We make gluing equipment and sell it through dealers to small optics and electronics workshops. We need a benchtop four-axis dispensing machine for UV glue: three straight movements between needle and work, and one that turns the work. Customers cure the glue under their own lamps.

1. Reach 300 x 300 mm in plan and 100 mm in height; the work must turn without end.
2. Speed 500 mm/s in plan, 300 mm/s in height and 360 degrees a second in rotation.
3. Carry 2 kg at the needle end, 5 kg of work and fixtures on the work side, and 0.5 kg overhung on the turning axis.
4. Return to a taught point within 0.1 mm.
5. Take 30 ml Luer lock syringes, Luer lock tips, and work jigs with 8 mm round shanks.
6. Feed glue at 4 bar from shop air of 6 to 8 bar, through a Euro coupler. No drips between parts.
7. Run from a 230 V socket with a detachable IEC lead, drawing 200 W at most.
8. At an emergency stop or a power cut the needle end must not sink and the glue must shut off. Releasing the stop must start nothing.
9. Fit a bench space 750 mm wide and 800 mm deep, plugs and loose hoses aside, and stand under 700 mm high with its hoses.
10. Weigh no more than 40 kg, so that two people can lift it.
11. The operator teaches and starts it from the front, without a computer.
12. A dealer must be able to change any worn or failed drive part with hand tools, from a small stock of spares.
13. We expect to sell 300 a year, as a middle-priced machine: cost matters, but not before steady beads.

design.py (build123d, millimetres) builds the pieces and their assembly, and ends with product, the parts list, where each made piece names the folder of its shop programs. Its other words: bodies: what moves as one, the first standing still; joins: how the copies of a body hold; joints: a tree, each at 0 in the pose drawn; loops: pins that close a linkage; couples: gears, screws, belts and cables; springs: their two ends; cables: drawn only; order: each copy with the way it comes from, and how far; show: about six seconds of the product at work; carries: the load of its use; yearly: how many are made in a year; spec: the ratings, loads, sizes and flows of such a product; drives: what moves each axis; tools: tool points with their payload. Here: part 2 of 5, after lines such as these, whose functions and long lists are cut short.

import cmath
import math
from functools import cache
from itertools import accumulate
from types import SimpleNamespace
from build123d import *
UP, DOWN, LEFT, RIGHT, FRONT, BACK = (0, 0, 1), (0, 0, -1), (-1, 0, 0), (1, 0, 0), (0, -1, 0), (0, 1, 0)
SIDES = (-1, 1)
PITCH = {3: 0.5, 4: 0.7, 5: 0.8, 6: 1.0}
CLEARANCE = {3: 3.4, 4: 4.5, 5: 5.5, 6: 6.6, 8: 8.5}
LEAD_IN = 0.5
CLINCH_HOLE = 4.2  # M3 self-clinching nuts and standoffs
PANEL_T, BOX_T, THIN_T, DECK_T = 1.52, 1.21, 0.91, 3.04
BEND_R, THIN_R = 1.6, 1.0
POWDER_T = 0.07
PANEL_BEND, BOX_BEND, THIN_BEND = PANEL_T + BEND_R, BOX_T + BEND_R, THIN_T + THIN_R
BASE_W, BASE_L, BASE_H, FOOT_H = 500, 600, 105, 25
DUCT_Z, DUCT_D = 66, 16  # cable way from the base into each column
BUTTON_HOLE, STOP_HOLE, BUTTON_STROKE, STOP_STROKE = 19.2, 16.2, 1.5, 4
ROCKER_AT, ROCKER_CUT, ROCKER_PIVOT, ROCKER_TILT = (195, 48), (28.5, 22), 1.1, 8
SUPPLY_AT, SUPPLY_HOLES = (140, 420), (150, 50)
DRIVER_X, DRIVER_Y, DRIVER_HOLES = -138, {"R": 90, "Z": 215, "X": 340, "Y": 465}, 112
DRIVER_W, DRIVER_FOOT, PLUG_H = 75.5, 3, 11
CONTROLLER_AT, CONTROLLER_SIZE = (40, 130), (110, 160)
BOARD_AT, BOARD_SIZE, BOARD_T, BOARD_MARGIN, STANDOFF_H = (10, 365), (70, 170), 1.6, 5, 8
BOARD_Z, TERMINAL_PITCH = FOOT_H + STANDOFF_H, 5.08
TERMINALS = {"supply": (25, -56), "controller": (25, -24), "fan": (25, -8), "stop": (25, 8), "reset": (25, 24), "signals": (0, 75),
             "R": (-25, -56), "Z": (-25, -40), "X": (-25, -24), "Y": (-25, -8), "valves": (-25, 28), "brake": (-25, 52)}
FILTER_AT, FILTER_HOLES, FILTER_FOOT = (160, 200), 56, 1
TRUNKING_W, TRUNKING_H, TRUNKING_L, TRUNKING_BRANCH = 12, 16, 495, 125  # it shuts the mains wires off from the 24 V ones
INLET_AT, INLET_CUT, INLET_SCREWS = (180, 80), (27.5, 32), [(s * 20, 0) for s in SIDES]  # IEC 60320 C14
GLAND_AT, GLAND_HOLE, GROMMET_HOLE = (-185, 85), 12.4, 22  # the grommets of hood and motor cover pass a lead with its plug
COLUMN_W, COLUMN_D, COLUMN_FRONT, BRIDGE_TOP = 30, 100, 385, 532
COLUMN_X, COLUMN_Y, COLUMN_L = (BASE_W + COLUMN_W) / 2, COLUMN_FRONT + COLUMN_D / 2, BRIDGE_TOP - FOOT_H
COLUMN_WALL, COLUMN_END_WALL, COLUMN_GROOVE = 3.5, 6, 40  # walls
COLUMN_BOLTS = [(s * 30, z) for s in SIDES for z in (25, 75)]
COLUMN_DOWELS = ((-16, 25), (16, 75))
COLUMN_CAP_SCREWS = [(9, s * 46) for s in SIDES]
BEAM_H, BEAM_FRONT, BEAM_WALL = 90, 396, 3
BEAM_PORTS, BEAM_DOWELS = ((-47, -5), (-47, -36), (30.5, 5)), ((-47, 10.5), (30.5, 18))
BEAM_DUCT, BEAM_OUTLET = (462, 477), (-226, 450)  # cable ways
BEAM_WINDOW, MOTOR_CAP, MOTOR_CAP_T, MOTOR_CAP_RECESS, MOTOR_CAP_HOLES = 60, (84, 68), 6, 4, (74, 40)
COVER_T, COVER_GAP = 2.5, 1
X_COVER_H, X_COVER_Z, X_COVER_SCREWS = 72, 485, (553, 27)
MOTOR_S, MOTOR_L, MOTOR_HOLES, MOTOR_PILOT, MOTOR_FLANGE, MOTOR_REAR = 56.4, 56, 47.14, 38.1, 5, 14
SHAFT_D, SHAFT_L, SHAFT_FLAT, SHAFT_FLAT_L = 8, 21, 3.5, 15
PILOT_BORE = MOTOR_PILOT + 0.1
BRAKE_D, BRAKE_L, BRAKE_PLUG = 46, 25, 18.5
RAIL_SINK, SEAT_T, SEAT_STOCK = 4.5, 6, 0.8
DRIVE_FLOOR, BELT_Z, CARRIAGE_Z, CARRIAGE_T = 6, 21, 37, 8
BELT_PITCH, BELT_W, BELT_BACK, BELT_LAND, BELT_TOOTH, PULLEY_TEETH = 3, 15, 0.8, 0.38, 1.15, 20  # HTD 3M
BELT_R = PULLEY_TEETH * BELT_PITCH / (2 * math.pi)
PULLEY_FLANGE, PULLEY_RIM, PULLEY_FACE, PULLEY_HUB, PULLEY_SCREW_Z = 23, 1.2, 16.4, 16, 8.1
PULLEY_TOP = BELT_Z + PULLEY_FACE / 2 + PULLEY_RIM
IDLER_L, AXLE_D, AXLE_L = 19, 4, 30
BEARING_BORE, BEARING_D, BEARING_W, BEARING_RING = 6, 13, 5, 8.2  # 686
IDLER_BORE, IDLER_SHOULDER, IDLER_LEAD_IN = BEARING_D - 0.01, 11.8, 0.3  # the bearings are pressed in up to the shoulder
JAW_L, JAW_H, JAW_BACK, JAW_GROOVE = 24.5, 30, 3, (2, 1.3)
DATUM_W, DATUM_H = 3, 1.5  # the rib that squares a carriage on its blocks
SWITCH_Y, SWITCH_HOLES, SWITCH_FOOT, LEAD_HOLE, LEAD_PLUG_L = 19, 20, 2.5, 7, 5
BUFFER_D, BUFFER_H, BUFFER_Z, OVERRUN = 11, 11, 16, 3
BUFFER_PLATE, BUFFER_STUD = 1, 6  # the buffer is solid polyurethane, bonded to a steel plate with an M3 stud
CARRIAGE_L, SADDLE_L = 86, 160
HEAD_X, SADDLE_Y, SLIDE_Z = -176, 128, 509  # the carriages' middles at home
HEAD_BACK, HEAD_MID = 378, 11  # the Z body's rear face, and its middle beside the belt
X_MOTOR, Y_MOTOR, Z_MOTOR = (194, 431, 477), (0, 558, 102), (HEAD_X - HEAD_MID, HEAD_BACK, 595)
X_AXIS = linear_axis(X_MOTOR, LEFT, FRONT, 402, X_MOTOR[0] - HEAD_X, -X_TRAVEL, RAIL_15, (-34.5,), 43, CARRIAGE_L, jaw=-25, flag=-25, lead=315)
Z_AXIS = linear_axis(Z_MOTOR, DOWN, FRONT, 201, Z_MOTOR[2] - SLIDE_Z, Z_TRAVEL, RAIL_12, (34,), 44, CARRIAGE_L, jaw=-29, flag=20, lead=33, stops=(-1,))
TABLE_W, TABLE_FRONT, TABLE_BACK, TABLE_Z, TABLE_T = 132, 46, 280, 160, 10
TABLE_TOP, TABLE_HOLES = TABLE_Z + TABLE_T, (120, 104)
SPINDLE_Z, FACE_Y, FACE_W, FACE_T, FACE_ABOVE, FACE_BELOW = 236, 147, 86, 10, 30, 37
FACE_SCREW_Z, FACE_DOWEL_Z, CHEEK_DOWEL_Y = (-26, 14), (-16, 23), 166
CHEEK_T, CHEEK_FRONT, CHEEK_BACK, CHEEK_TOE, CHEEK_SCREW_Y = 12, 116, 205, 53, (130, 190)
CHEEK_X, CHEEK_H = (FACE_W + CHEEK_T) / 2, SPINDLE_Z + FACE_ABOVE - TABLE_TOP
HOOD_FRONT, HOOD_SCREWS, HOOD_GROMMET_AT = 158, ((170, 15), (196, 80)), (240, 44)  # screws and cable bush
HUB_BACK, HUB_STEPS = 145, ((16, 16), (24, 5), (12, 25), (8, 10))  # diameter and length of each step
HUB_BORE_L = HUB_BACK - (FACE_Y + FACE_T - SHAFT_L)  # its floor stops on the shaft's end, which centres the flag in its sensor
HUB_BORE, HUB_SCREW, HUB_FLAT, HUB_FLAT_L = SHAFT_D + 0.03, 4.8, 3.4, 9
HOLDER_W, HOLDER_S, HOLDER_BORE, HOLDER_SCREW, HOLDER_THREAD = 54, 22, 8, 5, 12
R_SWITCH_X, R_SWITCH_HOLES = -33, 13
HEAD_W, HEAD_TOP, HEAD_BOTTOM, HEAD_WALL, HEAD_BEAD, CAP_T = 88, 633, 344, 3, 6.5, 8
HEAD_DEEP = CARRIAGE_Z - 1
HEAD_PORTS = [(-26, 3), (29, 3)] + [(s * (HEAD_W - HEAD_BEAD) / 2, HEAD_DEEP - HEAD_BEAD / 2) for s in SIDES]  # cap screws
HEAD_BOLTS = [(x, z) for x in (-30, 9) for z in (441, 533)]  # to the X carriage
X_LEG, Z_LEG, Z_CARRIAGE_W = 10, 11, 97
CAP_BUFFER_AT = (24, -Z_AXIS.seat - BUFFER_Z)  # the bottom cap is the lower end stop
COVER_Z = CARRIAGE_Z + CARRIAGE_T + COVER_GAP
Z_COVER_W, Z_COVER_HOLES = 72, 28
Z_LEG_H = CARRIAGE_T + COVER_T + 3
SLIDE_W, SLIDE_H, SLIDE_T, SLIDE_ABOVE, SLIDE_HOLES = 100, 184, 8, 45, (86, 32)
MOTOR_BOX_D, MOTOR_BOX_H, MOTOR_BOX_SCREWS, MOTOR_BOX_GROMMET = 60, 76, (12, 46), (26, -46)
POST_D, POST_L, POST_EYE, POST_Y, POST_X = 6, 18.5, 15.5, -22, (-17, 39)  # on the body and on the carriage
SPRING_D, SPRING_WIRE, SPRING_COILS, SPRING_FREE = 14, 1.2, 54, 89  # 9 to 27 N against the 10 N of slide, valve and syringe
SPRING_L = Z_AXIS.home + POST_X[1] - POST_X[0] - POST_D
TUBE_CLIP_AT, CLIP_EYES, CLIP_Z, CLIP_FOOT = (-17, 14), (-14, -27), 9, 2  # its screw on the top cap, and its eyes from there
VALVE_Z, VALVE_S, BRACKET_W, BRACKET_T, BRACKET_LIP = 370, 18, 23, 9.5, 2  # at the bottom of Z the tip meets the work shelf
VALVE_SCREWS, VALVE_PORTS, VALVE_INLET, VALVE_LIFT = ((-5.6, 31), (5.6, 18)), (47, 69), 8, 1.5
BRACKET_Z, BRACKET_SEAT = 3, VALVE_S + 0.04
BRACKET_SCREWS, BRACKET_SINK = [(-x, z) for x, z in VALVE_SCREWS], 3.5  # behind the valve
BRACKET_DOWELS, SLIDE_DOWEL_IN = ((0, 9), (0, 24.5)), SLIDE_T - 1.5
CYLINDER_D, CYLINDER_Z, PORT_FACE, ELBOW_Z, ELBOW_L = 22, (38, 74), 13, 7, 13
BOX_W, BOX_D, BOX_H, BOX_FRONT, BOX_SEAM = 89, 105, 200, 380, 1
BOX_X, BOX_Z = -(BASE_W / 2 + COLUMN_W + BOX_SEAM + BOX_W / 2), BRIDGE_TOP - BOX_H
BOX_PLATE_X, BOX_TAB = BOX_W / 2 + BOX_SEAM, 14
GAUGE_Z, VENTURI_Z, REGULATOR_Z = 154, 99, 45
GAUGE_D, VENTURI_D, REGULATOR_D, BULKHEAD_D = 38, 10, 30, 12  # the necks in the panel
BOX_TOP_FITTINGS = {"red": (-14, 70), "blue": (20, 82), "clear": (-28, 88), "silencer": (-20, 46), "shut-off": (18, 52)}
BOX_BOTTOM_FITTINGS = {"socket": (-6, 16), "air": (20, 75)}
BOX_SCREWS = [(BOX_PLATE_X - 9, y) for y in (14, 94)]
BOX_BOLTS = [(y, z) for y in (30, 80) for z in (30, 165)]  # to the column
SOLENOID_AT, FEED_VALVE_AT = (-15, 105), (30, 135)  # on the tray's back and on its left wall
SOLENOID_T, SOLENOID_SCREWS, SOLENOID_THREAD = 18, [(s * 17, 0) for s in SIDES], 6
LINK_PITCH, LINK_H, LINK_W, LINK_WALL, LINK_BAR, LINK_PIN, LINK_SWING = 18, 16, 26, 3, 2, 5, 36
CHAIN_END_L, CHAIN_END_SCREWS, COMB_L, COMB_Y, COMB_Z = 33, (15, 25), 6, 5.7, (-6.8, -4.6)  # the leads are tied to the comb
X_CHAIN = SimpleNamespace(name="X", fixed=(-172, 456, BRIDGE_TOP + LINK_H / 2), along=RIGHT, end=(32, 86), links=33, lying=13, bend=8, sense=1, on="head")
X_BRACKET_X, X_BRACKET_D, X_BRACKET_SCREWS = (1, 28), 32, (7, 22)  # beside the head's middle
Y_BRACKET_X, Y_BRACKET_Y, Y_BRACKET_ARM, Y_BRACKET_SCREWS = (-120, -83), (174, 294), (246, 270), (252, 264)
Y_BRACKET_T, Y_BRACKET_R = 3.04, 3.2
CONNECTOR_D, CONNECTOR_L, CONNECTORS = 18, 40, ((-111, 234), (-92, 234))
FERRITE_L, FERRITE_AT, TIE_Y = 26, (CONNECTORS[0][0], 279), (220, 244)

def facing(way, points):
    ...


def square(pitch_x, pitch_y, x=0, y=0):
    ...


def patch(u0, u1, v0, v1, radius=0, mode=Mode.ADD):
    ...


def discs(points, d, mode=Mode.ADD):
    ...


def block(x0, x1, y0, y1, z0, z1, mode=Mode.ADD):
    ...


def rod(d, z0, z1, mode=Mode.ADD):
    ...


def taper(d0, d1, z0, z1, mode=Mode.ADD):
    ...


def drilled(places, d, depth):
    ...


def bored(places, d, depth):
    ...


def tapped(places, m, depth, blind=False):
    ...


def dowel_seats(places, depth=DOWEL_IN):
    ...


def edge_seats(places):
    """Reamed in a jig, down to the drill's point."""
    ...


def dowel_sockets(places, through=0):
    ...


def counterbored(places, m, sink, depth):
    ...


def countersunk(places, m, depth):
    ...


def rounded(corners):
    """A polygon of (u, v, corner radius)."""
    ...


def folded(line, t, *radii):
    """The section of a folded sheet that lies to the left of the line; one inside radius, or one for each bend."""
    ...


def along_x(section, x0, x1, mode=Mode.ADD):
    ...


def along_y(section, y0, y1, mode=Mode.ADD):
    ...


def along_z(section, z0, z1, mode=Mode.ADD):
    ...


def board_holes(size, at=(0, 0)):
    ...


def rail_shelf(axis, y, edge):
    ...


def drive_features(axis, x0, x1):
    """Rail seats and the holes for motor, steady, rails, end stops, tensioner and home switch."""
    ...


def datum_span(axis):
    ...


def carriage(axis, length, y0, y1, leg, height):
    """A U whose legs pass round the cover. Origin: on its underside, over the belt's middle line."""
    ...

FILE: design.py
# Rotary unit

def rotary_cheek(side):
    """Origin: on its underside, below the front of the face plate."""
    front, back, out = CHEEK_FRONT - FACE_Y, CHEEK_BACK - FACE_Y, (side, 0, 0)
    with BuildPart() as cheek:
        with BuildSketch(Plane.YZ):
            Polygon((front, 0), (back, 0), (back, CHEEK_H - 1), (0, CHEEK_H - 1), (front, CHEEK_TOE), align=None)
        extrude(amount=CHEEK_T / 2, both=True)
        counterbored(facing(out, [(side * CHEEK_T / 2, FACE_T / 2, SPINDLE_Z - TABLE_TOP + z) for z in FACE_SCREW_Z]), 4, 4.5, CHEEK_T)
        tapped(facing(out, [(side * CHEEK_T / 2, y - FACE_Y, z) for y, z in HOOD_SCREWS]), 3, 6, blind=True)
        tapped(facing(DOWN, [(0, y - FACE_Y) for y in CHEEK_SCREW_Y]), 5, 13, blind=True)
        edge_seats(facing(DOWN, [(0, CHEEK_DOWEL_Y - FACE_Y)]))
        dowel_sockets(facing((-side, 0, 0), [(-side * CHEEK_T / 2, FACE_T / 2, SPINDLE_Z - TABLE_TOP + z) for z in FACE_DOWEL_Z]))
    return cheek.part


def make_rotary_cheek_left():
    return rotary_cheek(-1)


def make_rotary_cheek_right():
    return rotary_cheek(1)


def make_face_plate():
    """Origin: the spindle's axis, on the face that the motor bears on."""
    with BuildPart() as plate:
        block(-FACE_W / 2, FACE_W / 2, -FACE_BELOW, FACE_ABOVE, 0, FACE_T)
        bored(facing(DOWN, [(0, 0)]), PILOT_BORE, FACE_T)  # NEMA 23
        tapped(facing(DOWN, square(MOTOR_HOLES, MOTOR_HOLES)), 4, FACE_T)
        tapped(facing(UP, [(R_SWITCH_X, s * R_SWITCH_HOLES / 2, FACE_T) for s in SIDES]), 3, FACE_T)
        for s in SIDES:
            tapped(facing((s, 0, 0), [(s * FACE_W / 2, z, FACE_T / 2) for z in FACE_SCREW_Z]), 4, 10, blind=True)
            edge_seats(facing((s, 0, 0), [(s * FACE_W / 2, z, FACE_T / 2) for z in FACE_DOWEL_Z]))
    return plate.part


def make_hood():
    """Origin: on the table, under the middle of its front edge."""
    half, top, length, gap = FACE_W / 2 + CHEEK_T + THIN_T, CHEEK_H + THIN_T, TABLE_BACK - HOOD_FRONT, 0.5
    inside, relief = half - THIN_T - 0.3, THIN_BEND + 0.5
    with BuildPart() as hood:
        along_y(folded([(half, gap), (half, top), (-half, top), (-half, gap)], THIN_T, THIN_R), 0, length - relief)
        along_x(folded([(length, gap), (length, top), (0, top)], THIN_T, THIN_R), relief - half, half - relief)  # the back
        block(-inside, inside, length - THIN_T, length, gap, top - relief)
        for s in SIDES:
            drilled(facing((s, 0, 0), [(s * half, y - HOOD_FRONT, z) for y, z in HOOD_SCREWS]), CLEARANCE[3], THIN_T)
        drilled(facing(LEFT, [(-half, HOOD_GROMMET_AT[0] - HOOD_FRONT, HOOD_GROMMET_AT[1])]), GROMMET_HOLE, THIN_T)
    return hood.part


HUB_L = sum(length for _, length in HUB_STEPS)
HUB_NOSE_D = HUB_STEPS[-1][0] - 0.04


def make_hub():
    """Origin: the middle of its back; z points at the operator."""
    with BuildPart() as hub:
        z = 0
        for d, length in HUB_STEPS[:-1]:
            rod(d, z, z + length)
            z += length
        rod(HUB_NOSE_D, z, HUB_L)
        chamfer(hub.edges().sort_by(Axis.Z)[-1], LEAD_IN)
        bored(facing(DOWN, [(0, 0)]), HUB_BORE, HUB_BORE_L)
        tapped(facing(LEFT, [(-HUB_STEPS[0][0] / 2, 0, HUB_SCREW)]), 3, HUB_STEPS[0][0] / 2)
        tapped(facing(FRONT, [(0, -HUB_STEPS[0][0] / 2, HUB_SCREW)]), 3, HUB_STEPS[0][0] / 2)
        block(-HUB_NOSE_D, HUB_NOSE_D, HUB_FLAT, HUB_NOSE_D, HUB_L - HUB_FLAT_L, HUB_L, Mode.SUBTRACT)  # flat for the holder's screw
    return hub.part


def make_holder():
    """Origin: the middle of its back."""
    with BuildPart() as holder:
        block(-HOLDER_W / 2, HOLDER_W / 2, -HOLDER_S / 2, HOLDER_S / 2, 0, HOLDER_S)
        bored(facing(UP, [(0, 0, HOLDER_S)]) + facing(DOWN, [(0, 0)]), HOLDER_BORE, HOLDER_S)
        tapped(facing(BACK, [(0, HOLDER_S / 2, HOLDER_SCREW)]), 4, HOLDER_S / 2)
        clamp = facing(RIGHT, [(HOLDER_W / 2, 0, HOLDER_S - HOLDER_SCREW)])  # the screw that clamps the work, above the shelf
        tapped(clamp, 4, HOLDER_W / 2)
        drilled(clamp, CLEARANCE[4], (HOLDER_W - HOLDER_BORE) / 2 - HOLDER_THREAD)
    return holder.part


# Bridge

def column_section():
    with BuildSketch() as section:
        RectangleRounded(COLUMN_W, COLUMN_D, 1)
        with BuildSketch(mode=Mode.SUBTRACT) as room:
            Rectangle(COLUMN_W - 2 * COLUMN_WALL, COLUMN_D - 2 * COLUMN_END_WALL)
            chamfer(room.vertices(), 6)
        with GridLocations(COLUMN_W, 2 * COLUMN_GROOVE, 2, 2):
            Rectangle(1.6, 1.6, mode=Mode.SUBTRACT)
    return section.sketch


BEAM_BOLTS, BEAM_PINS = ([(X_MOTOR[1] - z, X_MOTOR[2] - y) for y, z in holes] for holes in (BEAM_PORTS, BEAM_DOWELS))


def column(side):
    """Origin: the middle of its foot. The bolts' heads pass the outer wall and bear on the inner one."""
    out, inward, face = (side, 0, 0), (-side, 0, 0), side * COLUMN_W / 2
    with BuildPart() as post:
        along_z(column_section(), 0, COLUMN_L)
        for m, bolts in ((6, COLUMN_BOLTS), (5, [(y - COLUMN_Y, z - FOOT_H) for y, z in BEAM_BOLTS])):
            counterbored(facing(out, [(face, *p) for p in bolts]), m, COLUMN_WALL + 1, COLUMN_W)
        dowel_sockets(facing(inward, [(-face, *p) for p in COLUMN_DOWELS] + [(-face, y - COLUMN_Y, z - FOOT_H) for y, z in BEAM_PINS]), COLUMN_WALL)
        drilled(facing(inward, [(-face, 0, DUCT_Z - FOOT_H)]), DUCT_D + 1, COLUMN_WALL)  # clear of the side rail's bush
        drilled(facing(inward, [(-face, BEAM_DUCT[0] - COLUMN_Y, BEAM_DUCT[1] - FOOT_H)]), DUCT_D, COLUMN_WALL)
        for way, z in ((UP, COLUMN_L), (DOWN, 0)):  # for the caps
            tapped(facing(way, [(side * x, y, z) for x, y in COLUMN_CAP_SCREWS]), 3, 8, blind=True)
        tapped(facing(FRONT, [(side * (X_COVER_SCREWS[0] / 2 - COLUMN_X), -COLUMN_D / 2, X_COVER_Z - FOOT_H + s * X_COVER_SCREWS[1] / 2) for s in SIDES]), 3, 6.5, blind=True)
        if side < 0:
            tapped(facing(out, [(face, BOX_FRONT + y - COLUMN_Y, BOX_Z + z - FOOT_H) for y, z in BOX_BOLTS]), 3, COLUMN_WALL)
    return post.part


def make_column_left():
    return column(-1)


def make_column_right():
    return column(1)


def make_column_cap():
    with BuildPart() as cap:
        with BuildSketch():
            RectangleRounded(COLUMN_W, COLUMN_D, 1)
            discs(COLUMN_CAP_SCREWS, CLEARANCE[3], Mode.SUBTRACT)
        extrude(amount=PANEL_T)
    return cap.part


BEAM_SPAN = (X_MOTOR[0] - BASE_W / 2, X_MOTOR[0] + BASE_W / 2)
BEAM_TOP, BEAM_BACK = X_MOTOR[2] - BRIDGE_TOP, X_MOTOR[1] - COLUMN_FRONT - COLUMN_D


def beam_section():
    top, bottom, front = BEAM_TOP, BEAM_TOP + BEAM_H, X_MOTOR[1] - BEAM_FRONT
    with BuildSketch() as section:
        patch(top, bottom, BEAM_BACK, front, 2)
        patch(top + BEAM_WALL, bottom - BEAM_WALL, BEAM_BACK + BEAM_WALL, 0, 2, Mode.SUBTRACT)  # room for the motor and the cables
        patch(top + BEAM_WALL, bottom - BEAM_WALL, DRIVE_FLOOR, front, mode=Mode.SUBTRACT)
        rail_shelf(X_AXIS, X_AXIS.rails[0], top + BEAM_WALL)
        for y, z in BEAM_PORTS + BEAM_DOWELS:
            patch(y - 4.5 if y > 0 else top, y + 4.5, z - 5, z + 5, 2)
        discs(BEAM_PORTS, 5 - PITCH[5], Mode.SUBTRACT)
    return section.sketch


def make_beam():
    with BuildPart() as beam:
        along_x(beam_section(), *BEAM_SPAN)
        drive_features(X_AXIS, *BEAM_SPAN)
        for way, x in zip((LEFT, RIGHT), BEAM_SPAN):
            tapped(facing(way, [(x, *p) for p in BEAM_PORTS]), 5, 14)
            edge_seats(facing(way, [(x, *p) for p in BEAM_DOWELS]))
        with BuildSketch(Plane.XY.offset(BEAM_BACK)):  # the motor goes in here
            RectangleRounded(BEAM_WINDOW + 8, BEAM_WINDOW, 5)
        extrude(amount=BEAM_WALL, mode=Mode.SUBTRACT)
        tapped(facing(DOWN, [(*p, BEAM_BACK) for p in square(*MOTOR_CAP_HOLES)]), 3, BEAM_WALL)
        drilled(facing(FRONT, [(X_MOTOR[0] - BEAM_OUTLET[0], BEAM_TOP, X_MOTOR[1] - BEAM_OUTLET[1])]), DUCT_D, BEAM_WALL)
        x, y, _ = X_CHAIN.fixed
        tapped(facing(FRONT, [(X_MOTOR[0] - x + step, BEAM_TOP, X_MOTOR[1] - y) for step in CHAIN_END_SCREWS]), 3, BEAM_WALL)
    return beam.part


def make_x_motor_cap():
    with BuildPart() as cap:
        with BuildSketch():
            RectangleRounded(*MOTOR_CAP, 4)
        extrude(amount=-MOTOR_CAP_T)
        with BuildSketch():
            RectangleRounded(BEAM_WINDOW, BEAM_WINDOW, 7)
        extrude(amount=-MOTOR_CAP_RECESS, mode=Mode.SUBTRACT)
        drilled(facing(UP, square(*MOTOR_CAP_HOLES)), CLEARANCE[3], MOTOR_CAP_T)
    return cap.part


def x_cover_section():
    with BuildSketch() as section:
        patch(-COVER_T, 0, -X_COVER_H / 2, X_COVER_H / 2, 1)
        with Locations(*[(-COVER_T, s * (X_COVER_H / 2 - step)) for s in SIDES for step in (3, 5.5, 8)]):
            Rectangle(0.6, 0.8, mode=Mode.SUBTRACT)  # three fine lines along each edge
    return section.sketch


def make_x_cover():
    half = BASE_W / 2 + COLUMN_W
    with BuildPart() as cover:
        along_x(x_cover_section(), -half, half)
        drilled(facing(BACK, [(x, 0, z) for x, z in square(*X_COVER_SCREWS)]), CLEARANCE[3], COVER_T)
    return cover.part


X_LEGS = sorted({X_MOTOR[2] - z for _, z in HEAD_BOLTS})


def make_x_carriage():
    height = X_MOTOR[1] - CARRIAGE_Z - HEAD_BACK
    with BuildPart() as plate:
        add(carriage(X_AXIS, CARRIAGE_L, X_LEGS[0] - X_LEG / 2, X_LEGS[1] + X_LEG / 2, X_LEG, height))
        block(-CARRIAGE_L / 2, CARRIAGE_L / 2, *datum_span(X_AXIS), -DATUM_H, 0)
        tapped(facing(UP, [(-x, X_MOTOR[2] - z, height) for x, z in HEAD_BOLTS]), 5, height)
    return plate.part


# Head

Z_SPAN = (Z_MOTOR[2] - HEAD_TOP + CAP_T, Z_MOTOR[2] - HEAD_BOTTOM - CAP_T)


def z_body_section():
    left, right = HEAD_MID - HEAD_W / 2, HEAD_MID + HEAD_W / 2
    with BuildSketch() as section:
        patch(left, right, 0, HEAD_DEEP, 1)
        patch(left + HEAD_WALL, right - HEAD_WALL, DRIVE_FLOOR, HEAD_DEEP - HEAD_BEAD, mode=Mode.SUBTRACT)
        patch(left + HEAD_BEAD, right - HEAD_BEAD, DRIVE_FLOOR, HEAD_DEEP, mode=Mode.SUBTRACT)
        rail_shelf(Z_AXIS, Z_AXIS.rails[0], right)
    return section.sketch


def make_z_body():
    with BuildPart() as body:
        along_x(z_body_section(), *Z_SPAN)
        drive_features(Z_AXIS, *Z_SPAN)
        countersunk(facing(UP, [(Z_MOTOR[2] - z, HEAD_MID + x, DRIVE_FLOOR) for x, z in HEAD_BOLTS]), 5, DRIVE_FLOOR)
        tapped(facing(DOWN, [(POST_X[0], POST_Y)]), 4, DRIVE_FLOOR)
        for way, end in zip((LEFT, RIGHT), Z_SPAN):
            tapped(facing(way, [(end, HEAD_MID + x, z) for x, z in HEAD_PORTS]), 3, 9, blind=True)
    return body.part


def make_z_carriage():
    with BuildPart() as plate:
        add(carriage(Z_AXIS, CARRIAGE_L, HEAD_MID - Z_CARRIAGE_W / 2, HEAD_MID + Z_CARRIAGE_W / 2, Z_LEG, Z_LEG_H))
        tapped(facing(UP, [(-z, HEAD_MID + x, Z_LEG_H) for x, z in SLIDE_SCREWS]), 5, Z_LEG_H)
        tapped(facing(DOWN, [(POST_X[1], POST_Y)]), 4, CARRIAGE_T)
    return plate.part


def make_z_bottom_cap():
    """Origin: the middle of the lower rear edge."""
    half, nose = HEAD_W / 2, Z_COVER_W / 2
    corners = [(half, 0, 1), (half, -HEAD_DEEP, 1), (nose, -HEAD_DEEP, 3.5), (nose, -COVER_Z, 0)]
    with BuildPart() as cap:
        along_z(rounded(corners + [(-x, y, r) for x, y, r in corners[::-1]]), 0, CAP_T)
        drilled(facing(DOWN, [(x, -z) for x, z in HEAD_PORTS]), CLEARANCE[3], CAP_T)
        tapped(facing(DOWN, [CAP_BUFFER_AT]), 3, CAP_T)
        tapped(facing(FRONT, [(s * Z_COVER_HOLES / 2, -COVER_Z, CAP_T / 2) for s in SIDES]), 3, 6.5, blind=True)
    return cap.part


def make_z_top_cap():
    """Origin: on its top, over the middle of the Z body's rear face. Its tail carries the motor cover."""
    half, tail, back = HEAD_W / 2, HEAD_W / 2 - BOX_T, MOTOR_BOX_D - BOX_T
    corners = [(tail, back, 2), (tail, -1, 7), (half, -5, 7), (half, -COVER_Z, 1)]
    with BuildPart() as cap:
        along_z(rounded(corners + [(-x, y, r) for x, y, r in corners[::-1]]), -CAP_T, 0)
        drilled(facing(UP, [(x, -z) for x, z in HEAD_PORTS]), CLEARANCE[3], CAP_T)
        tapped(facing(UP, [TUBE_CLIP_AT]), 3, CAP_T)
        tapped(facing(FRONT, [(s * Z_COVER_HOLES / 2, -COVER_Z, -CAP_T / 2) for s in SIDES]), 3, 6.5, blind=True)
        tapped(facing(BACK, [(x, back, -CAP_T / 2) for x in X_BRACKET_SCREWS]), 3, 6.5, blind=True)
        for s in SIDES:
            tapped(facing((s, 0, 0), [(s * tail, y, -CAP_T / 2) for y in MOTOR_BOX_SCREWS]), 3, 6.5, blind=True)
    return cap.part


def z_cover_section():
    with BuildSketch() as section:
        patch(-Z_COVER_W / 2, Z_COVER_W / 2, -COVER_T, 0)
        fillet(section.vertices().group_by(Axis.Y)[0], 2)
    return section.sketch


Z_COVER_SCREWS = [(s * Z_COVER_HOLES / 2, z) for s in SIDES for z in (HEAD_BOTTOM + CAP_T / 2, HEAD_TOP - CAP_T / 2)]


def make_z_cover():
    with BuildPart() as cover:
        along_z(z_cover_section(), 0, HEAD_TOP - HEAD_BOTTOM)
        drilled(facing(BACK, [(x, 0, z - HEAD_BOTTOM) for x, z in Z_COVER_SCREWS]), CLEARANCE[3], COVER_T)
    return cover.part


def make_z_motor_cover():
    """Origin: as the top cap's."""
    half, relief = HEAD_W / 2, BOX_BEND + 0.7
    inside = half - BOX_T - 0.3
    with BuildPart() as cover:
        along_z(folded([(half, 0.5), (half, MOTOR_BOX_D), (-half, MOTOR_BOX_D), (-half, 0.5)], BOX_T, BEND_R), relief - MOTOR_BOX_H, 0)
        along_x(folded([(0.5, -MOTOR_BOX_H), (MOTOR_BOX_D, -MOTOR_BOX_H), (MOTOR_BOX_D, 0)], BOX_T, BEND_R), relief - half, half - relief)
        block(-inside, inside, 0.5, MOTOR_BOX_D - relief, -MOTOR_BOX_H, BOX_T - MOTOR_BOX_H)
        for s in SIDES:
            drilled(facing((s, 0, 0), [(s * half, y, -CAP_T / 2) for y in MOTOR_BOX_SCREWS]), CLEARANCE[3], BOX_T)
        drilled(facing(BACK, [(x, MOTOR_BOX_D, -CAP_T / 2) for x in X_BRACKET_SCREWS]), CLEARANCE[3], BOX_T)
        drilled(facing(BACK, [(MOTOR_BOX_GROMMET[0], MOTOR_BOX_D, MOTOR_BOX_GROMMET[1])]), GROMMET_HOLE, BOX_T)
        drilled(facing(BACK, [(-HEAD_MID, MOTOR_BOX_D, Z_MOTOR[2] - HEAD_TOP)]), BRAKE_D + 1, BOX_T)  # the brake's closed can stands out here
    return cover.part


def make_x_chain_bracket():
    """Origin: the middle of the motor cover's upper rear edge."""
    x, y, z = X_CHAIN.fixed
    low = z + X_CHAIN.end[1] - LINK_H / 2 - HEAD_TOP - PANEL_T
    with BuildPart() as bracket:
        along_x(folded([(0, 0), (0, low), (X_BRACKET_D, low)], PANEL_T, BEND_R), *X_BRACKET_X)
        drilled(facing(FRONT, [(at, 0, -CAP_T / 2) for at in X_BRACKET_SCREWS]), CLEARANCE[3], PANEL_T)
        drilled(facing(DOWN, [(x + X_CHAIN.end[0] - step - HEAD_X, y - HEAD_BACK - MOTOR_BOX_D, low) for step in CHAIN_END_SCREWS]), CLEARANCE[3], PANEL_T)
    return bracket.part


def make_balance_spring():
    with BuildPart() as spring:
        rod(SPRING_D, 0, SPRING_L)
        rod(SPRING_D - 2 * SPRING_WIRE, 0, SPRING_L, Mode.SUBTRACT)
    return spring.part


SLIDE_SCREWS = [(s * SLIDE_HOLES[0] / 2, k * SLIDE_HOLES[1]) for s in SIDES for k in (-1, 0, 1)]
SPARE_HOLES = [(s * SLIDE_HOLES[0] / 2, -2 * SLIDE_HOLES[1]) for s in SIDES]


def make_slide_plate():
    """Origin: on its back, at the carriage's middle."""
    with BuildPart() as plate:
        with BuildSketch():
            patch(-SLIDE_W / 2, SLIDE_W / 2, SLIDE_ABOVE - SLIDE_H, SLIDE_ABOVE, 3)
        extrude(amount=SLIDE_T)
        counterbored(facing(UP, [(*p, SLIDE_T) for p in SLIDE_SCREWS]), 5, 5, SLIDE_T)
        tapped(facing(DOWN, SPARE_HOLES), 4, SLIDE_T)
        tapped(facing(DOWN, [(x, VALVE_Z + z - SLIDE_Z) for x, z in (*VALVE_SCREWS, *BRACKET_SCREWS)]), 3, SLIDE_T)
        dowel_seats(facing(UP, [(x, VALVE_Z + z - SLIDE_Z, SLIDE_T) for x, z in BRACKET_DOWELS]), SLIDE_DOWEL_IN)
    return plate.part


def make_valve_bracket():
    """Origin: on its back, level with the foot of the valve's fluid body. That lies between the lips, and the cylinder stands on the top edge."""
    with BuildPart() as bracket:
        block(-BRACKET_W / 2, BRACKET_W / 2, BRACKET_Z, CYLINDER_Z[0], 0, BRACKET_T + BRACKET_LIP)
        block(-BRACKET_SEAT / 2, BRACKET_SEAT / 2, BRACKET_Z, CYLINDER_Z[0], BRACKET_T, BRACKET_T + BRACKET_LIP, Mode.SUBTRACT)
        drilled(facing(DOWN, VALVE_SCREWS), CLEARANCE[3], BRACKET_T)
        counterbored(facing(UP, [(*p, BRACKET_T) for p in BRACKET_SCREWS]), 3, BRACKET_SINK, BRACKET_T)
        dowel_sockets(facing(DOWN, BRACKET_DOWELS), BRACKET_T)
    return bracket.part


# Air box and board

def make_air_box():
    """A tray that is open toward the column. It carries every air part, so it is piped on the bench and comes off whole."""
    half, relief = BOX_W / 2, BOX_BEND + 0.7
    with BuildPart() as box:
        along_z(folded([(half, BOX_D), (-half, BOX_D), (-half, 0), (half, 0)], BOX_T, BEND_R), relief, BOX_H - relief)
        along_y(folded([(half, BOX_H), (-half, BOX_H), (-half, 0), (half, 0)], BOX_T, BEND_R), relief, BOX_D - relief)
        for y in (0, BOX_D - BOX_T):  # face and back cover the edges of top and bottom
            block(relief - half, half, y, y + BOX_T, 0, BOX_H)
        for z in (0, BOX_H - BOX_T):
            block(relief - half, half, BOX_T + 0.5, BOX_D - BOX_T - 0.5, z, z + BOX_T)
        for z, d in ((GAUGE_Z, GAUGE_D), (VENTURI_Z, VENTURI_D), (REGULATOR_Z, REGULATOR_D)):
            drilled(facing(FRONT, [(0, 0, z)]), d + 0.5, BOX_T)
        for way, z, fittings in ((UP, BOX_H, BOX_TOP_FITTINGS), (DOWN, 0, BOX_BOTTOM_FITTINGS)):
            drilled(facing(way, [(*p, z) for p in fittings.values()]), BULKHEAD_D + 0.5, BOX_T)
            drilled(facing(way, [(*p, z) for p in BOX_SCREWS]), CLEARANCE[3], BOX_T)
        drilled(facing(BACK, [(SOLENOID_AT[0] + x, BOX_D, SOLENOID_AT[1]) for x, _ in SOLENOID_SCREWS]), CLEARANCE[3], BOX_T)
        drilled(facing(LEFT, [(-half, FEED_VALVE_AT[0] + x, FEED_VALVE_AT[1]) for x, _ in SOLENOID_SCREWS]), CLEARANCE[3], BOX_T)
    return box.part


def make_air_box_plate():
    """Origin: on the face that meets the column, at the box's lower front edge."""
    with BuildPart() as plate:
        along_y(folded([(-BOX_TAB, BOX_T), (0, BOX_T), (0, BOX_H - BOX_T), (-BOX_TAB, BOX_H - BOX_T)], PANEL_T, BEND_R), 5.5, BOX_D - 2)
        drilled(facing(RIGHT, [(0, *p) for p in BOX_BOLTS]), CLEARANCE[3], PANEL_T)
        for way, z in ((UP, BOX_H - BOX_T), (DOWN, BOX_T)):
            drilled(facing(way, [(x - BOX_PLATE_X, y, z) for x, y in BOX_SCREWS]), CLINCH_HOLE, PANEL_T)
    return plate.part


def terminal_turn(name):
    """Each header takes its keyed plug from the nearest edge of the board."""
    x, _ = TERMINALS[name]
    return math.copysign(90, x) if x else 180

def make_interface_board():
    with BuildPart() as board:
        with BuildSketch():
            Rectangle(*BOARD_SIZE)
            discs(board_holes(BOARD_SIZE), 3.2, Mode.SUBTRACT)
        extrude(amount=BOARD_T)
    return board.part


# Bought: fasteners

HEADS = {"ISO4762": {3: (5.5, 3, 2.5), 4: (7, 4, 3), 5: (8.5, 5, 4), 6: (10, 6, 5)},  # diameter, height, key
         "ISO7380": {3: (5.7, 1.65, 2), 4: (7.6, 2.2, 2.5)},
         "ISO10642": {3: (6.72, 0, 2), 5: (11.2, 0, 3)},
         "ISO4026": {3: (3, 0, 1.5), 4: (4, 0, 2)},
         "ISO4017": {4: (8.1, 2.8, 7)}}


def hexagon(flats, z0, z1, mode=Mode.ADD):
    with BuildPart() as prism:
        with BuildSketch(Plane.XY.offset(z0)):
            RegularPolygon(flats / 2, 6, major_radius=False)
        extrude(amount=z1 - z0)
    add(prism.part, mode=mode)


def fluted(d, z0, z1, flutes):
    with BuildSketch() as section:
        Circle(d / 2)
        with PolarLocations(d / 2 + d / flutes / 2, flutes):
            Circle(d / flutes, mode=Mode.SUBTRACT)
    along_z(section.sketch, z0, z1)


@cache
def make_screw(standard, m, length):
    d, height, key = HEADS[standard][m]
    with BuildPart() as screw:
        rod(m, -length, 0)
        chamfer(screw.edges().sort_by(Axis.Z)[0], 0.12 * m)
        if standard == "ISO4762":
            rod(d, 0, height)
            chamfer(screw.edges().sort_by(Axis.Z)[-1], 0.1 * m)
        elif standard == "ISO7380":
            with BuildSketch(Plane.XZ):
                with BuildLine():
                    Polyline((0.42 * m, height), (0, height), (0, 0), (d / 2, 0), (d / 2, 0.25))
                    RadiusArc((0.42 * m, height), (d / 2, 0.25), 1.1 * m)
                make_face()
            revolve(axis=Axis.Z)
        elif standard == "ISO10642":
            taper(m, d, (m - d) / 2, 0)
        if standard == "ISO4017":
            hexagon(key, 0, height)
        else:
            hexagon(key, height - 0.42 * m, height, Mode.SUBTRACT)
    return screw.part


def make_nut(m, flats, height):
    with BuildPart() as nut:
        hexagon(flats, 0, height)
        rod(m, 0, height, Mode.SUBTRACT)
    return nut.part


def make_lock_nut(m, flats, height, overall):
    with BuildPart() as nut:
        hexagon(flats, 0, height)
        taper(0.95 * flats, 0.8 * flats, height, overall)
        rod(m, 0, overall, Mode.SUBTRACT)
    return nut.part


def make_clinch_nut():
    with BuildPart() as nut:
        rod(6.3, 0, 1.5)
        rod(CLINCH_HOLE, -0.9, 0)
        rod(3, -0.9, 1.5, Mode.SUBTRACT)
    return nut.part


def make_ring_nut(m, d, height):
    with BuildPart() as nut:
        fluted(d, 0, height, 18)
        rod(m, 0, height, Mode.SUBTRACT)
    return nut.part


def make_ring(d, bore, z0, z1):
    with BuildPart() as ring:
        rod(d, z0, z1)
        rod(bore, z0, z1, Mode.SUBTRACT)
    return ring.part


def make_pin(d, length):
    with BuildPart() as pin:
        rod(d, 0, length)
        chamfer(pin.edges().filter_by(GeomType.CIRCLE), LEAD_IN)
    return pin.part


def make_spring_post():
    with BuildPart() as post:
        rod(4, -DRIVE_FLOOR + 0.5, 0)
        hexagon(POST_D + 1, 0, 3)
        rod(POST_D, 0, POST_L)
        drilled(facing(RIGHT, [(POST_D / 2, 0, POST_EYE)]), 2, POST_D)
    return post.part


def make_foot():
    with BuildPart() as foot:
        taper(33.6, 40, -FOOT_H, 0)
        fillet(foot.edges().sort_by(Axis.Z)[0], 2.4)
        rod(38, -2, 0, Mode.SUBTRACT)
    return foot.part


def make_foot_stud():
    with BuildPart() as stud:
        rod(38, -2, 0)
        rod(8, 0, 23)
        chamfer(stud.edges().sort_by(Axis.Z)[-1], 0.8)
    return stud.part


def make_bush(hole, wall):
    """Four slits let its barb spring in."""
    with BuildPart() as sleeve:
        rod(hole - 0.2, -wall - 0.2, 0)
        rod(hole + 3, 0, 1)
        taper(hole - 0.6, hole + 0.8, -wall - 2.5, -wall - 0.2)
        rod(hole - 1.6, -wall - 2.5, 1, Mode.SUBTRACT)
        with PolarLocations(0, 2, 45, 180):
            block(-hole, hole, -0.5, 0.5, -wall - 2.5, 0, Mode.SUBTRACT)
    return sleeve.part


def make_gland():
    with BuildPart() as gland:
        rod(14.4, 13, 21)
        fillet(gland.edges().sort_by(Axis.Z)[-1], 3)
        rod(BULKHEAD_D, -7, 13)
        for z0, z1 in ((0, 5), (6, 13.4)):
            hexagon(15, z0, z1)
        rod(7.8, -7, 5, Mode.SUBTRACT)
        rod(PAIR, 5, 21, Mode.SUBTRACT)
    return gland.part


# Bought: motors, guides and belts

def motor_slice(z0, z1, notched=True):
    with BuildSketch() as section:
        Rectangle(MOTOR_S, MOTOR_S)
        chamfer(section.vertices(), 4)
        if notched:
            with PolarLocations(MOTOR_HOLES / math.sqrt(2) + 5, 4, 45):
                SlotCenterToCenter(10, 9.6, mode=Mode.SUBTRACT)
    along_z(section.sketch, z0, z1)


MOTOR_PLUG = (0, -MOTOR_S / 2 - 2.5, 0.6 * MOTOR_REAR - MOTOR_L)


def make_motor_caps():
    with BuildPart() as caps:
        motor_slice(-MOTOR_FLANGE, 0, notched=False)
        rod(MOTOR_PILOT, 0, 1.6)
        rod(SHAFT_D + 0.1, 1 - MOTOR_FLANGE, 1.6, Mode.SUBTRACT)
        drilled(facing(UP, square(MOTOR_HOLES, MOTOR_HOLES)), 5.1, MOTOR_FLANGE)
        motor_slice(-MOTOR_L, MOTOR_REAR - MOTOR_L)
        with Locations(MOTOR_PLUG):
            Box(7.5, 9, 3, mode=Mode.SUBTRACT)
    return caps.part


def make_motor_stator():
    with BuildPart() as stator:
        motor_slice(MOTOR_REAR - MOTOR_L, -MOTOR_FLANGE)
    return stator.part


def lead_socket(place):
    with Locations(place):
        block(-3, 3, -1.2, 1.2, -3, 0, Mode.SUBTRACT)


def make_lead_plug():
    """Origin: the mouth of its socket."""
    with BuildPart() as plug:
        block(-4, 4, -1.8, 1.8, 0, LEAD_PLUG_L)
        block(-3.02, 3.02, -1.22, 1.22, -3, 0)
        block(-1, 1, 1.8, 2.4, 0, LEAD_PLUG_L)  # key
    return plug.part


BRAKE_SOCKET = Plane((0, BRAKE_D / 2, -MOTOR_L - BRAKE_PLUG), x_dir=UP, z_dir=BACK).location
SWITCH_SOCKET = Plane((-3.5, 0, 7), x_dir=FRONT, z_dir=LEFT).location


def make_brake():
    with BuildPart() as brake:
        rod(BRAKE_D, -MOTOR_L - BRAKE_L, -MOTOR_L)
        chamfer(brake.edges().sort_by(Axis.Z)[0], 1)
        lead_socket(BRAKE_SOCKET)
    return brake.part


def make_motor_plug():
    with BuildPart() as plug:
        with Locations(MOTOR_PLUG):
            Box(16, 5, 6)
            block(-3.77, 3.77, 0, 4.5, -1.52, 1.52)
            block(-2, 2, -2.5, 2.5, 3, 4)  # key
    return plug.part


def make_motor_shaft():
    with BuildPart() as shaft:
        rod(SHAFT_D, 1.2 - MOTOR_FLANGE, SHAFT_L)
        chamfer(shaft.edges().sort_by(Axis.Z)[-1], LEAD_IN)
        block(-SHAFT_D, -SHAFT_FLAT, -SHAFT_D, SHAFT_D, SHAFT_L - SHAFT_FLAT_L, SHAFT_L, Mode.SUBTRACT)
    return shaft.part


def pulley_section():
    width, depth = JAW_GROOVE
    with BuildSketch() as section:
        Circle(BELT_R - BELT_LAND)
        with PolarLocations(BELT_R - BELT_LAND, PULLEY_TEETH, 180 / PULLEY_TEETH):
            SlotOverall(2 * depth, width, mode=Mode.SUBTRACT)
    return section.sketch


def make_pulley():
    """Origin: the motor's flange."""
    low, high = BELT_Z - PULLEY_FACE / 2, BELT_Z + PULLEY_FACE / 2
    with BuildPart() as pulley:
        along_z(pulley_section(), low, high)
        rod(PULLEY_FLANGE, low - PULLEY_RIM, low)
        rod(PULLEY_FLANGE, high, PULLEY_TOP)
        rod(PULLEY_HUB, PULLEY_SCREW_Z - 4, low)
        rod(SHAFT_D, 0, PULLEY_TOP, Mode.SUBTRACT)
        for way in (LEFT, FRONT):
            tapped(facing(way, [Vector(way) * PULLEY_HUB / 2 + (0, 0, PULLEY_SCREW_Z)]), 4, PULLEY_HUB / 2)
    return pulley.part


def make_idler():
    """It has the pulley's teeth, so that the belt bears on its lands and not on its tips"""
    half, face = IDLER_L / 2, PULLEY_FACE / 2
    with BuildPart() as idler:
        along_z(pulley_section(), 0, face)
        rod(PULLEY_FLANGE, face, half)
        rod(IDLER_SHOULDER, 0, half, Mode.SUBTRACT)
        rod(IDLER_BORE, half - BEARING_W, half, Mode.SUBTRACT)
        chamfer(idler.edges().group_by(Axis.Z)[-1].sort_by(SortBy.RADIUS)[0], IDLER_LEAD_IN)
        mirror(about=Plane.XY)
    return idler.part


def make_belt(axis):
    land, step = BELT_R - BELT_LAND, 360 / PULLEY_TEETH
    straight = [Location(((k + 0.5) * BELT_PITCH, 0), s * 90) for k in range(axis.idler // BELT_PITCH) for s in SIDES]
    wrapped = [Location((x, 0), first + (k + 0.5) * step) for x, first in ((0, 90), (axis.idler, -90)) for k in range(PULLEY_TEETH // 2)]
    with BuildPart() as belt:
        with BuildSketch(Plane.XY.offset(BELT_Z - BELT_W / 2)):
            with Locations((axis.idler / 2, 0)):
                SlotCenterToCenter(axis.idler, 2 * (BELT_R + BELT_BACK))
                SlotCenterToCenter(axis.idler, 2 * land, mode=Mode.SUBTRACT)
            with Locations(*straight, *wrapped):
                Polygon((BELT_R, -1.1), (BELT_R, 1.1), (land - BELT_TOOTH, 0.45), (land - BELT_TOOTH, -0.45), align=None)
        extrude(amount=BELT_W)
    return belt.part


def rail_section(rail, play=0):
    with BuildSketch() as section:
        patch(-rail.w / 2 - play, rail.w / 2 + play, 0, rail.h + play)
        for s in SIDES:
            patch(s * (rail.waist / 2 + play), s * rail.w, rail.h - 3.8 + play, rail.h - 1.8 - play, mode=Mode.SUBTRACT)
    return section.sketch


def make_rail(axis):
    holes = facing(UP, [(x - axis.middle, 0, axis.rail.h) for x in axis.rail_holes])
    with BuildPart() as rail:
        along_x(rail_section(axis.rail), -axis.length / 2, axis.length / 2)
        drilled(holes, 3.5, axis.rail.h)
        drilled(holes, 6, RAIL_SINK)
    return rail.part


def make_rail_block(rail):
    """Origin: on the rail's seat."""
    with BuildPart() as runner:
        block(-rail.steel / 2, rail.steel / 2, -rail.block_w / 2, rail.block_w / 2, rail.gap, rail.top)
        block(-rail.block_l / 2, rail.block_l / 2, 0.3 - rail.block_w / 2, rail.block_w / 2 - 0.3, rail.gap, rail.top - 0.4)  # end caps and wipers
        along_x(rail_section(rail, 0.05), -rail.block_l, rail.block_l, Mode.SUBTRACT)
        tapped(facing(UP, [(*p, rail.top) for p in square(*rail.holes)]), 3, rail.deep)
    return runner.part


def make_buffer():
    with BuildPart() as buffer:
        rod(BUFFER_D, BUFFER_PLATE, BUFFER_H)
    return buffer.part


def make_buffer_stud():
    with BuildPart() as stud:
        rod(BUFFER_D, 0, BUFFER_PLATE)
        rod(3, -BUFFER_STUD, 0)
        chamfer(stud.edges().sort_by(Axis.Z)[0], 0.3)
    return stud.part


def make_home_switch():
    with BuildPart() as switch:
        with BuildSketch():
            SlotCenterToCenter(SWITCH_HOLES, 7)
            discs([(s * SWITCH_HOLES / 2, 0) for s in SIDES], 3.2, Mode.SUBTRACT)
        extrude(amount=SWITCH_FOOT)
        block(-3.5, 3.5, -6.7, 6.7, 0, 18)
        block(-3.5, 3.5, -2.5, 2.5, 9, 18, Mode.SUBTRACT)
        lead_socket(SWITCH_SOCKET)
    return switch.part


def make_r_home_switch():
    with BuildPart() as switch:
        with BuildSketch():
            RectangleRounded(10, 22, 2)
            discs([(0, s * R_SWITCH_HOLES / 2) for s in SIDES], 3.2, Mode.SUBTRACT)
        extrude(amount=SWITCH_FOOT)
        block(3.5, 6.5, -11, 11, 0, 13.4)
        block(5, 15, -3.2, 3.2, 0, 13.4)
        block(7, 15, -3.2, 3.2, 4.3, 9.3, Mode.SUBTRACT)
    return switch.part


# Bought: drag chain. x runs along the chain and z to the inside of its bend

def chain_cheeks(x0, x1, pin=None, eye=None, slack=0):
    """The two side plates: an inner leaf with a pin and an outer leaf with an eye."""
    outer, leaf, knuckle = LINK_W / 2, LINK_WALL / 2 - 0.1, 5
    inner = outer - LINK_WALL
    web = (x0 if pin is None else pin + knuckle, x1 if eye is None else eye - knuckle)
    for hinge, y0, y1 in ((None, inner, outer), (pin, inner, inner + leaf), (eye, outer - leaf, outer)):
        with BuildSketch() as plate:
            patch(*web, -LINK_H / 2, LINK_H / 2)
            discs([(x, 0) for x in (pin, eye) if x is not None], LINK_H + 0.6, Mode.SUBTRACT)
            if hinge is not None:
                patch(hinge, sum(web) / 2, -LINK_H / 2, LINK_H / 2)
                discs([(hinge, 0)], LINK_H)
        for s in SIDES:
            along_y(plate.sketch, *sorted((s * y0, s * y1)))
    for x, play, mode in ((pin, -slack, Mode.ADD), (eye, 0.2, Mode.SUBTRACT)):
        if x is not None:
            with Locations(*facing(BACK, [(x, 0, 0)]), *facing(FRONT, [(x, 0, 0)])):
                rod(LINK_PIN + play, inner, outer - 0.7 + max(play, 0), mode)


def make_chain_link():
    with BuildPart() as link:
        chain_cheeks(0, LINK_PITCH, pin=0, eye=LINK_PITCH)
        for s in SIDES:
            block(5.8, LINK_PITCH - 5.8, LINK_WALL - LINK_W / 2, LINK_W / 2 - LINK_WALL, s * (LINK_H / 2 - LINK_BAR), s * LINK_H / 2)
    return link.part


def chain_end(side):
    with BuildPart() as end:
        chain_cheeks(-CHAIN_END_L, CHAIN_END_L, **({"pin": 0, "slack": 0.4} if side > 0 else {"eye": 0}))  # the last link hangs loosely on the moving end
        block(side * 10, side * CHAIN_END_L, LINK_WALL - LINK_W / 2, LINK_W / 2 - LINK_WALL, side * (LINK_H / 2 - LINK_BAR), side * LINK_H / 2)
        block(side * (CHAIN_END_L - 4), side * CHAIN_END_L, -LINK_W / 2, LINK_W / 2, -LINK_H / 2, COMB_Z[1])
        for s in SIDES:
            block(side * CHAIN_END_L, side * (CHAIN_END_L + COMB_L), s * (COMB_Y - 1.5), s * (COMB_Y + 1.5), *COMB_Z)
            block(side * (CHAIN_END_L + COMB_L - 1.6), side * (CHAIN_END_L + COMB_L), s * (COMB_Y - 4.8), s * (COMB_Y + 4.8), *COMB_Z)
        drilled(facing((0, 0, side), [(side * x, 0, side * LINK_H / 2) for x in CHAIN_END_SCREWS]), CLEARANCE[3], LINK_BAR)
    return end.part


def make_chain_fixed_end():
    return chain_end(-1)


def make_chain_moving_end():
    return chain_end(1)


def make_connector():
    """A mated pair, along z about its middle."""
    with BuildPart() as pair:
        rod(CONNECTOR_D - 4, -CONNECTOR_L / 2, CONNECTOR_L / 2)
        fluted(CONNECTOR_D - 0.2, -6, 6, 12)
        for s in SIDES:
            rod(CONNECTOR_D, s * 9, s * 17)
    return pair.part


def make_ferrite():
    with BuildPart() as ferrite:
        rod(CONNECTOR_D, -FERRITE_L / 2, FERRITE_L / 2)
        fillet(ferrite.edges().filter_by(GeomType.CIRCLE), 2)
        rod(MOTOR_LEAD, -FERRITE_L / 2, FERRITE_L / 2, Mode.SUBTRACT)
    return ferrite.part


def make_comb_tie():
    """Round a tooth of a chain end's comb, a motor lead and a sensor lead."""
    with BuildPart() as tie:
        with BuildSketch():
            patch(3.9, 7.5, -5.5, -1.5)
            for t, mode in ((1, Mode.ADD), (0, Mode.SUBTRACT)):
                patch(-3.9 - t, 3.9 + t, COMB_Z[0] - t, t, 2.2 + t, mode)
        extrude(amount=1.25, both=True)
    return tie.part


def make_cable_tie():
    """Round the Y chain's bracket and the connectors; y = 0 is the bracket's top."""
    x0, x1 = Y_BRACKET_X
    with BuildPart() as tie:
        with BuildSketch():
            patch(x0 - 4, x0, -2.5, 2)
            for t, mode in ((1, Mode.ADD), (0, Mode.SUBTRACT)):
                low, high, r = -Y_BRACKET_T - t, CONNECTOR_D + t, CONNECTOR_D / 2 + t
                add(rounded([(x0 - t, low, t), (x1 + t, low, t), (x1 + t, high, r), (x0 - t, high, r)]), mode=mode)
        extrude(amount=1.25, both=True)
    return tie.part


# Bought: electrics. Panel parts have their origin on the panel's outer face

def make_button_body():
    with BuildPart() as body:
        taper(22, 19, 0, 2)
        rod(19, -16, 0)
        rod(17, -30, -16)
        rod(17, -2, 2, Mode.SUBTRACT)
        with PolarLocations(5, 4):  # two tabs for the contact, two for a lamp
            block(-0.25, 0.25, -1.4, 1.4, -37, -30)
    return body.part


def make_button():
    with BuildPart() as button:
        rod(12.4, BUTTON_STROKE - 2, 2)
        fillet(button.edges().sort_by(Axis.Z)[-1], 0.5)
    return button.part


def make_stop_body():
    with BuildPart() as body:
        rod(20, 0, 5)
        fillet(body.edges().sort_by(Axis.Z)[-1], 1.2)
        rod(16, -9.5, 0)
        rod(13.3, 0, 5, Mode.SUBTRACT)
    return body.part


def make_stop_head():
    with BuildPart() as head:
        rod(30, 13, 27)
        fillet(head.edges().sort_by(Axis.Z)[-1], 7)
        fillet(head.edges().sort_by(Axis.Z)[0], 1.5)
        rod(13.1, STOP_STROKE, 13)
    return head.part


STOP_TABS = square(8.8, 13.3)


def make_stop_contacts():
    with BuildPart() as contacts:
        block(-10, 10, -10, 10, -15.5, -9.5)
        fillet(contacts.edges().filter_by(Axis.Z), 2)
        for s in SIDES:
            block(s * 0.15, s * 8.65, -8.9, 8.9, -28, -15.5)
        with Locations(*STOP_TABS):
            block(-1.4, 1.4, -0.25, 0.25, -34, -28)
    return contacts.part


def panel_snaps(cut, width):
    catch = -(PANEL_T + 2 * POWDER_T + 0.1)  # behind the coated sheet
    for s in SIDES:
        along_y(rounded([(s * (cut / 2 - 0.5), catch, 0), (s * (cut / 2 + 0.8), catch, 0), (s * (cut / 2 - 0.5), -10, 0)]), -width / 2, width / 2)


BOOT_MOUTH, BOOT_END, BOOT_T = -10, -39, 1
INLET_BOOT, ROCKER_BOOT = ([(size - play) / 2 for size in cut] for cut, play in ((INLET_CUT, 0.5), (ROCKER_CUT, 0.4)))


def make_boot(x, y):
    """A soft cover that is tied over the back of a mains part, its tabs and their receptacles."""
    with BuildPart() as boot:
        block(-x - BOOT_T, x + BOOT_T, -y - BOOT_T, y + BOOT_T, BOOT_END - BOOT_T, BOOT_MOUTH)
        fillet(boot.edges().filter_by(Axis.Z), BOOT_T)
        block(-x, x, -y, y, BOOT_END, BOOT_MOUTH, Mode.SUBTRACT)
        block(-12, 12, -9, 9, BOOT_END - BOOT_T, BOOT_END, Mode.SUBTRACT)
    return boot.part


def make_boot_tie(x, y):
    with BuildPart() as tie:
        with BuildSketch(Plane.XY.offset(BOOT_MOUTH - 3)):
            patch(-2, 2, y + BOOT_T, y + BOOT_T + 4)
            for t, mode in ((BOOT_T + 1, Mode.ADD), (BOOT_T, Mode.SUBTRACT)):
                RectangleRounded(2 * (x + t), 2 * (y + t), t, mode=mode)
        extrude(amount=1.25, both=True)
    return tie.part


def make_trunking():
    """With its lid on. Origin: the middle of its front end."""
    with BuildPart() as trunking:
        for wall, mode in ((0, Mode.ADD), (1, Mode.SUBTRACT)):
            block(wall - TRUNKING_W / 2, TRUNKING_W / 2 - wall, 0, TRUNKING_L, wall - TRUNKING_H / 2, TRUNKING_H / 2 - wall, mode)
        block(-TRUNKING_W / 2, 0, TRUNKING_BRANCH - 10, TRUNKING_BRANCH + 6, -5, 5, Mode.SUBTRACT)  # knock-out toward the filter
    return trunking.part


ROCKER_TABS = square(10, 11, 5)


def make_rocker_housing():
    length, width = ROCKER_CUT
    with BuildPart() as housing:
        with BuildSketch():
            RectangleRounded(31, 25, 1)
        extrude(amount=2.2)
        block(0.15 - length / 2, length / 2 - 0.15, 0.15 - width / 2, width / 2 - 0.15, -17, 0)
        panel_snaps(length, 9.5)
        block(-13.1, 13.1, -10.15, 10.15, -5.6, 3, Mode.SUBTRACT)
        drilled(facing(BACK, [(0, 10.6, ROCKER_PIVOT)]), 1.3, 21.2)
        with Locations(*ROCKER_TABS):
            block(-0.4, 0.4, -3.15, 3.15, -26, -17)
    return housing.part


def make_rocker():
    """Origin: its pivot."""
    with BuildPart() as rocker:
        with BuildSketch(Plane.XZ):
            Circle(12.9)
            Polygon((0, 1.4), (-13, 3.2), (-13, -2), (13, -2), (13, 3.2), align=None, mode=Mode.INTERSECT)
        extrude(amount=10, both=True)
        with Locations(*facing(BACK, [(0, 0, 0)])):
            rod(1.2, -10.55, 10.55)
    return rocker.part


INLET_PINS = {"L": (-7, 3), "N": (7, 3), "E": (0, 7)}


def make_inlet():
    with BuildPart() as inlet:
        with BuildSketch():
            RectangleRounded(31, 36, 2)
            SlotCenterToCenter(2 * INLET_SCREWS[1][0], 10)
            discs(INLET_SCREWS, CLEARANCE[3], Mode.SUBTRACT)
        extrude(amount=3)
        with BuildSketch():
            RectangleRounded(INLET_CUT[0] - 0.4, INLET_CUT[1] - 0.4, 2.3)
        extrude(amount=-24)
        with BuildSketch(Plane.XY.offset(3)):
            Polygon((-12.3, -3.3), (12.3, -3.3), (12.3, 8.3), (7.3, 13.3), (-7.3, 13.3), (-12.3, 8.3), align=None)
        extrude(amount=-16.5, mode=Mode.SUBTRACT)
        block(-12, 12, -14.2, -6.2, 2.5, 3, Mode.SUBTRACT)  # fuse drawer
        with Locations(*INLET_PINS.values()):
            block(-1, 1, -2, 2, -14, 1.5)
            block(-0.4, 0.4, -3.15, 3.15, -32, -24)
    return inlet.part


def make_filter():
    with BuildPart() as can:
        with BuildSketch():
            SlotCenterToCenter(FILTER_HOLES, 10)
            discs([(s * FILTER_HOLES / 2, 0) for s in SIDES], CLEARANCE[3], Mode.SUBTRACT)
        extrude(amount=FILTER_FOOT)
        with BuildSketch():
            RectangleRounded(42, 50, 3)
        extrude(amount=28)
        block(-3.15, 3.15, 25, 33, 7.6, 8.4)  # earth tab
    return can.part


def make_filter_terminals():
    with BuildPart() as terminals:
        block(-16, 16, 25, 27, 15, 25)
        for s in SIDES:
            block(s * 6.85, s * 13.15, 27, 33, 19.6, 20.4)
    return terminals.part


SUPPLY_TERMINALS = [(99, 9.5 * k - 49.75, 19.5) for k in range(9)]  # three plus, three minus, earth, neutral, live


def make_supply():
    with BuildPart() as supply:
        block(-107.5, 90.5, -57.5, 57.5, 0, 30)
        block(-107.5, 107.5, -57.5, 57.5, 0, 1.5)
        block(90.5, 105.5, -55.25, 31.75, 0, 25)
        with Locations(*SUPPLY_TERMINALS):
            block(-8.5, 6.5, -4, 4, -2.5, 6, Mode.SUBTRACT)
            rod(6.6, -2.5, 0)
        with Locations((-8.5, 0, 30)), GridLocations(8, 48, 23, 2):
            Box(4, 40, 2, mode=Mode.SUBTRACT)
        tapped(facing(DOWN, square(*SUPPLY_HOLES)), 4, 4)
    return supply.part


def make_supply_cover():
    with BuildPart() as cover:
        block(90.5, 107.5, -55.25, 31.75, 28.3, 29.5)
        block(106.3, 107.5, -55.25, 31.75, 22.5, 29.5)
    return cover.part


DRIVER_PLUGS = {"signal": -32, "power": 0, "motor": 26}


def make_driver():
    with BuildPart() as driver:
        block(-DRIVER_W / 2, DRIVER_W / 2, -59, 59, 0, DRIVER_FOOT)
        block(-DRIVER_W / 2, DRIVER_W / 2, -51, 51, 0, 34)
        with Locations((0, 0, DRIVER_FOOT + 4)), GridLocations(7, 0, 10, 1):  # heat sink
            Box(4.5, 102, 8, mode=Mode.SUBTRACT)
        drilled(facing(DOWN, [(0, s * DRIVER_HOLES / 2) for s in SIDES]), CLEARANCE[3], DRIVER_FOOT)
    return driver.part


def make_terminal_plug(ways=4):
    """A keyed plug; the wires enter along -z."""
    half = ways * TERMINAL_PITCH / 2 + 0.3
    with BuildPart() as plug:
        block(-half, half, -6, 6, 0, PLUG_H)
        chamfer(plug.edges().filter_by(Axis.X).group_by(Axis.Z)[-1].sort_by(Axis.Y)[-1], 2)
        drilled(facing(BACK, [((k - (ways - 1) / 2) * TERMINAL_PITCH, 6, 5) for k in range(ways)]), 3.4, 2)
    return plug.part


CONTROLLER_PLUGS = {"R": (-46, -54), "Z": (-46, -28), "X": (-46, -2), "Y": (-46, 24),
                    "pendant": (-26, -68), "common": (-1, -68), "buttons": (24, -68), "stop": (46, -54), "lamps": (46, -28), "power": (24, 68)}
HOME_PLUGS = {f"{name} home": (46, 18 * k - 2) for k, name in enumerate("YRXZ")}  # three ways each: 24 V, signal, 0 V
SIGNAL_PLUG = {"signals": (-22, 68)}  # six ways


def make_controller():
    with BuildPart() as card:
        with BuildSketch():
            RectangleRounded(*CONTROLLER_SIZE, 2)
            discs(board_holes(CONTROLLER_SIZE), 3.2, Mode.SUBTRACT)
        extrude(amount=BOARD_T)
        with Locations((0, 0, BOARD_T)):
            block(5, 29, -30, -6, 0, 1.6)  # processor
            block(7, 27, 10, 30, 0, 1.6)  # pulse generator
            with Locations((-24, 0)), GridLocations(0, 10, 1, 10):  # optocouplers
                block(-3.5, 3.5, -2.3, 2.3, 0, 3.5)
            with Locations((-43, 45), (-43, 58)):
                rod(10, 0, 12)
    return card.part
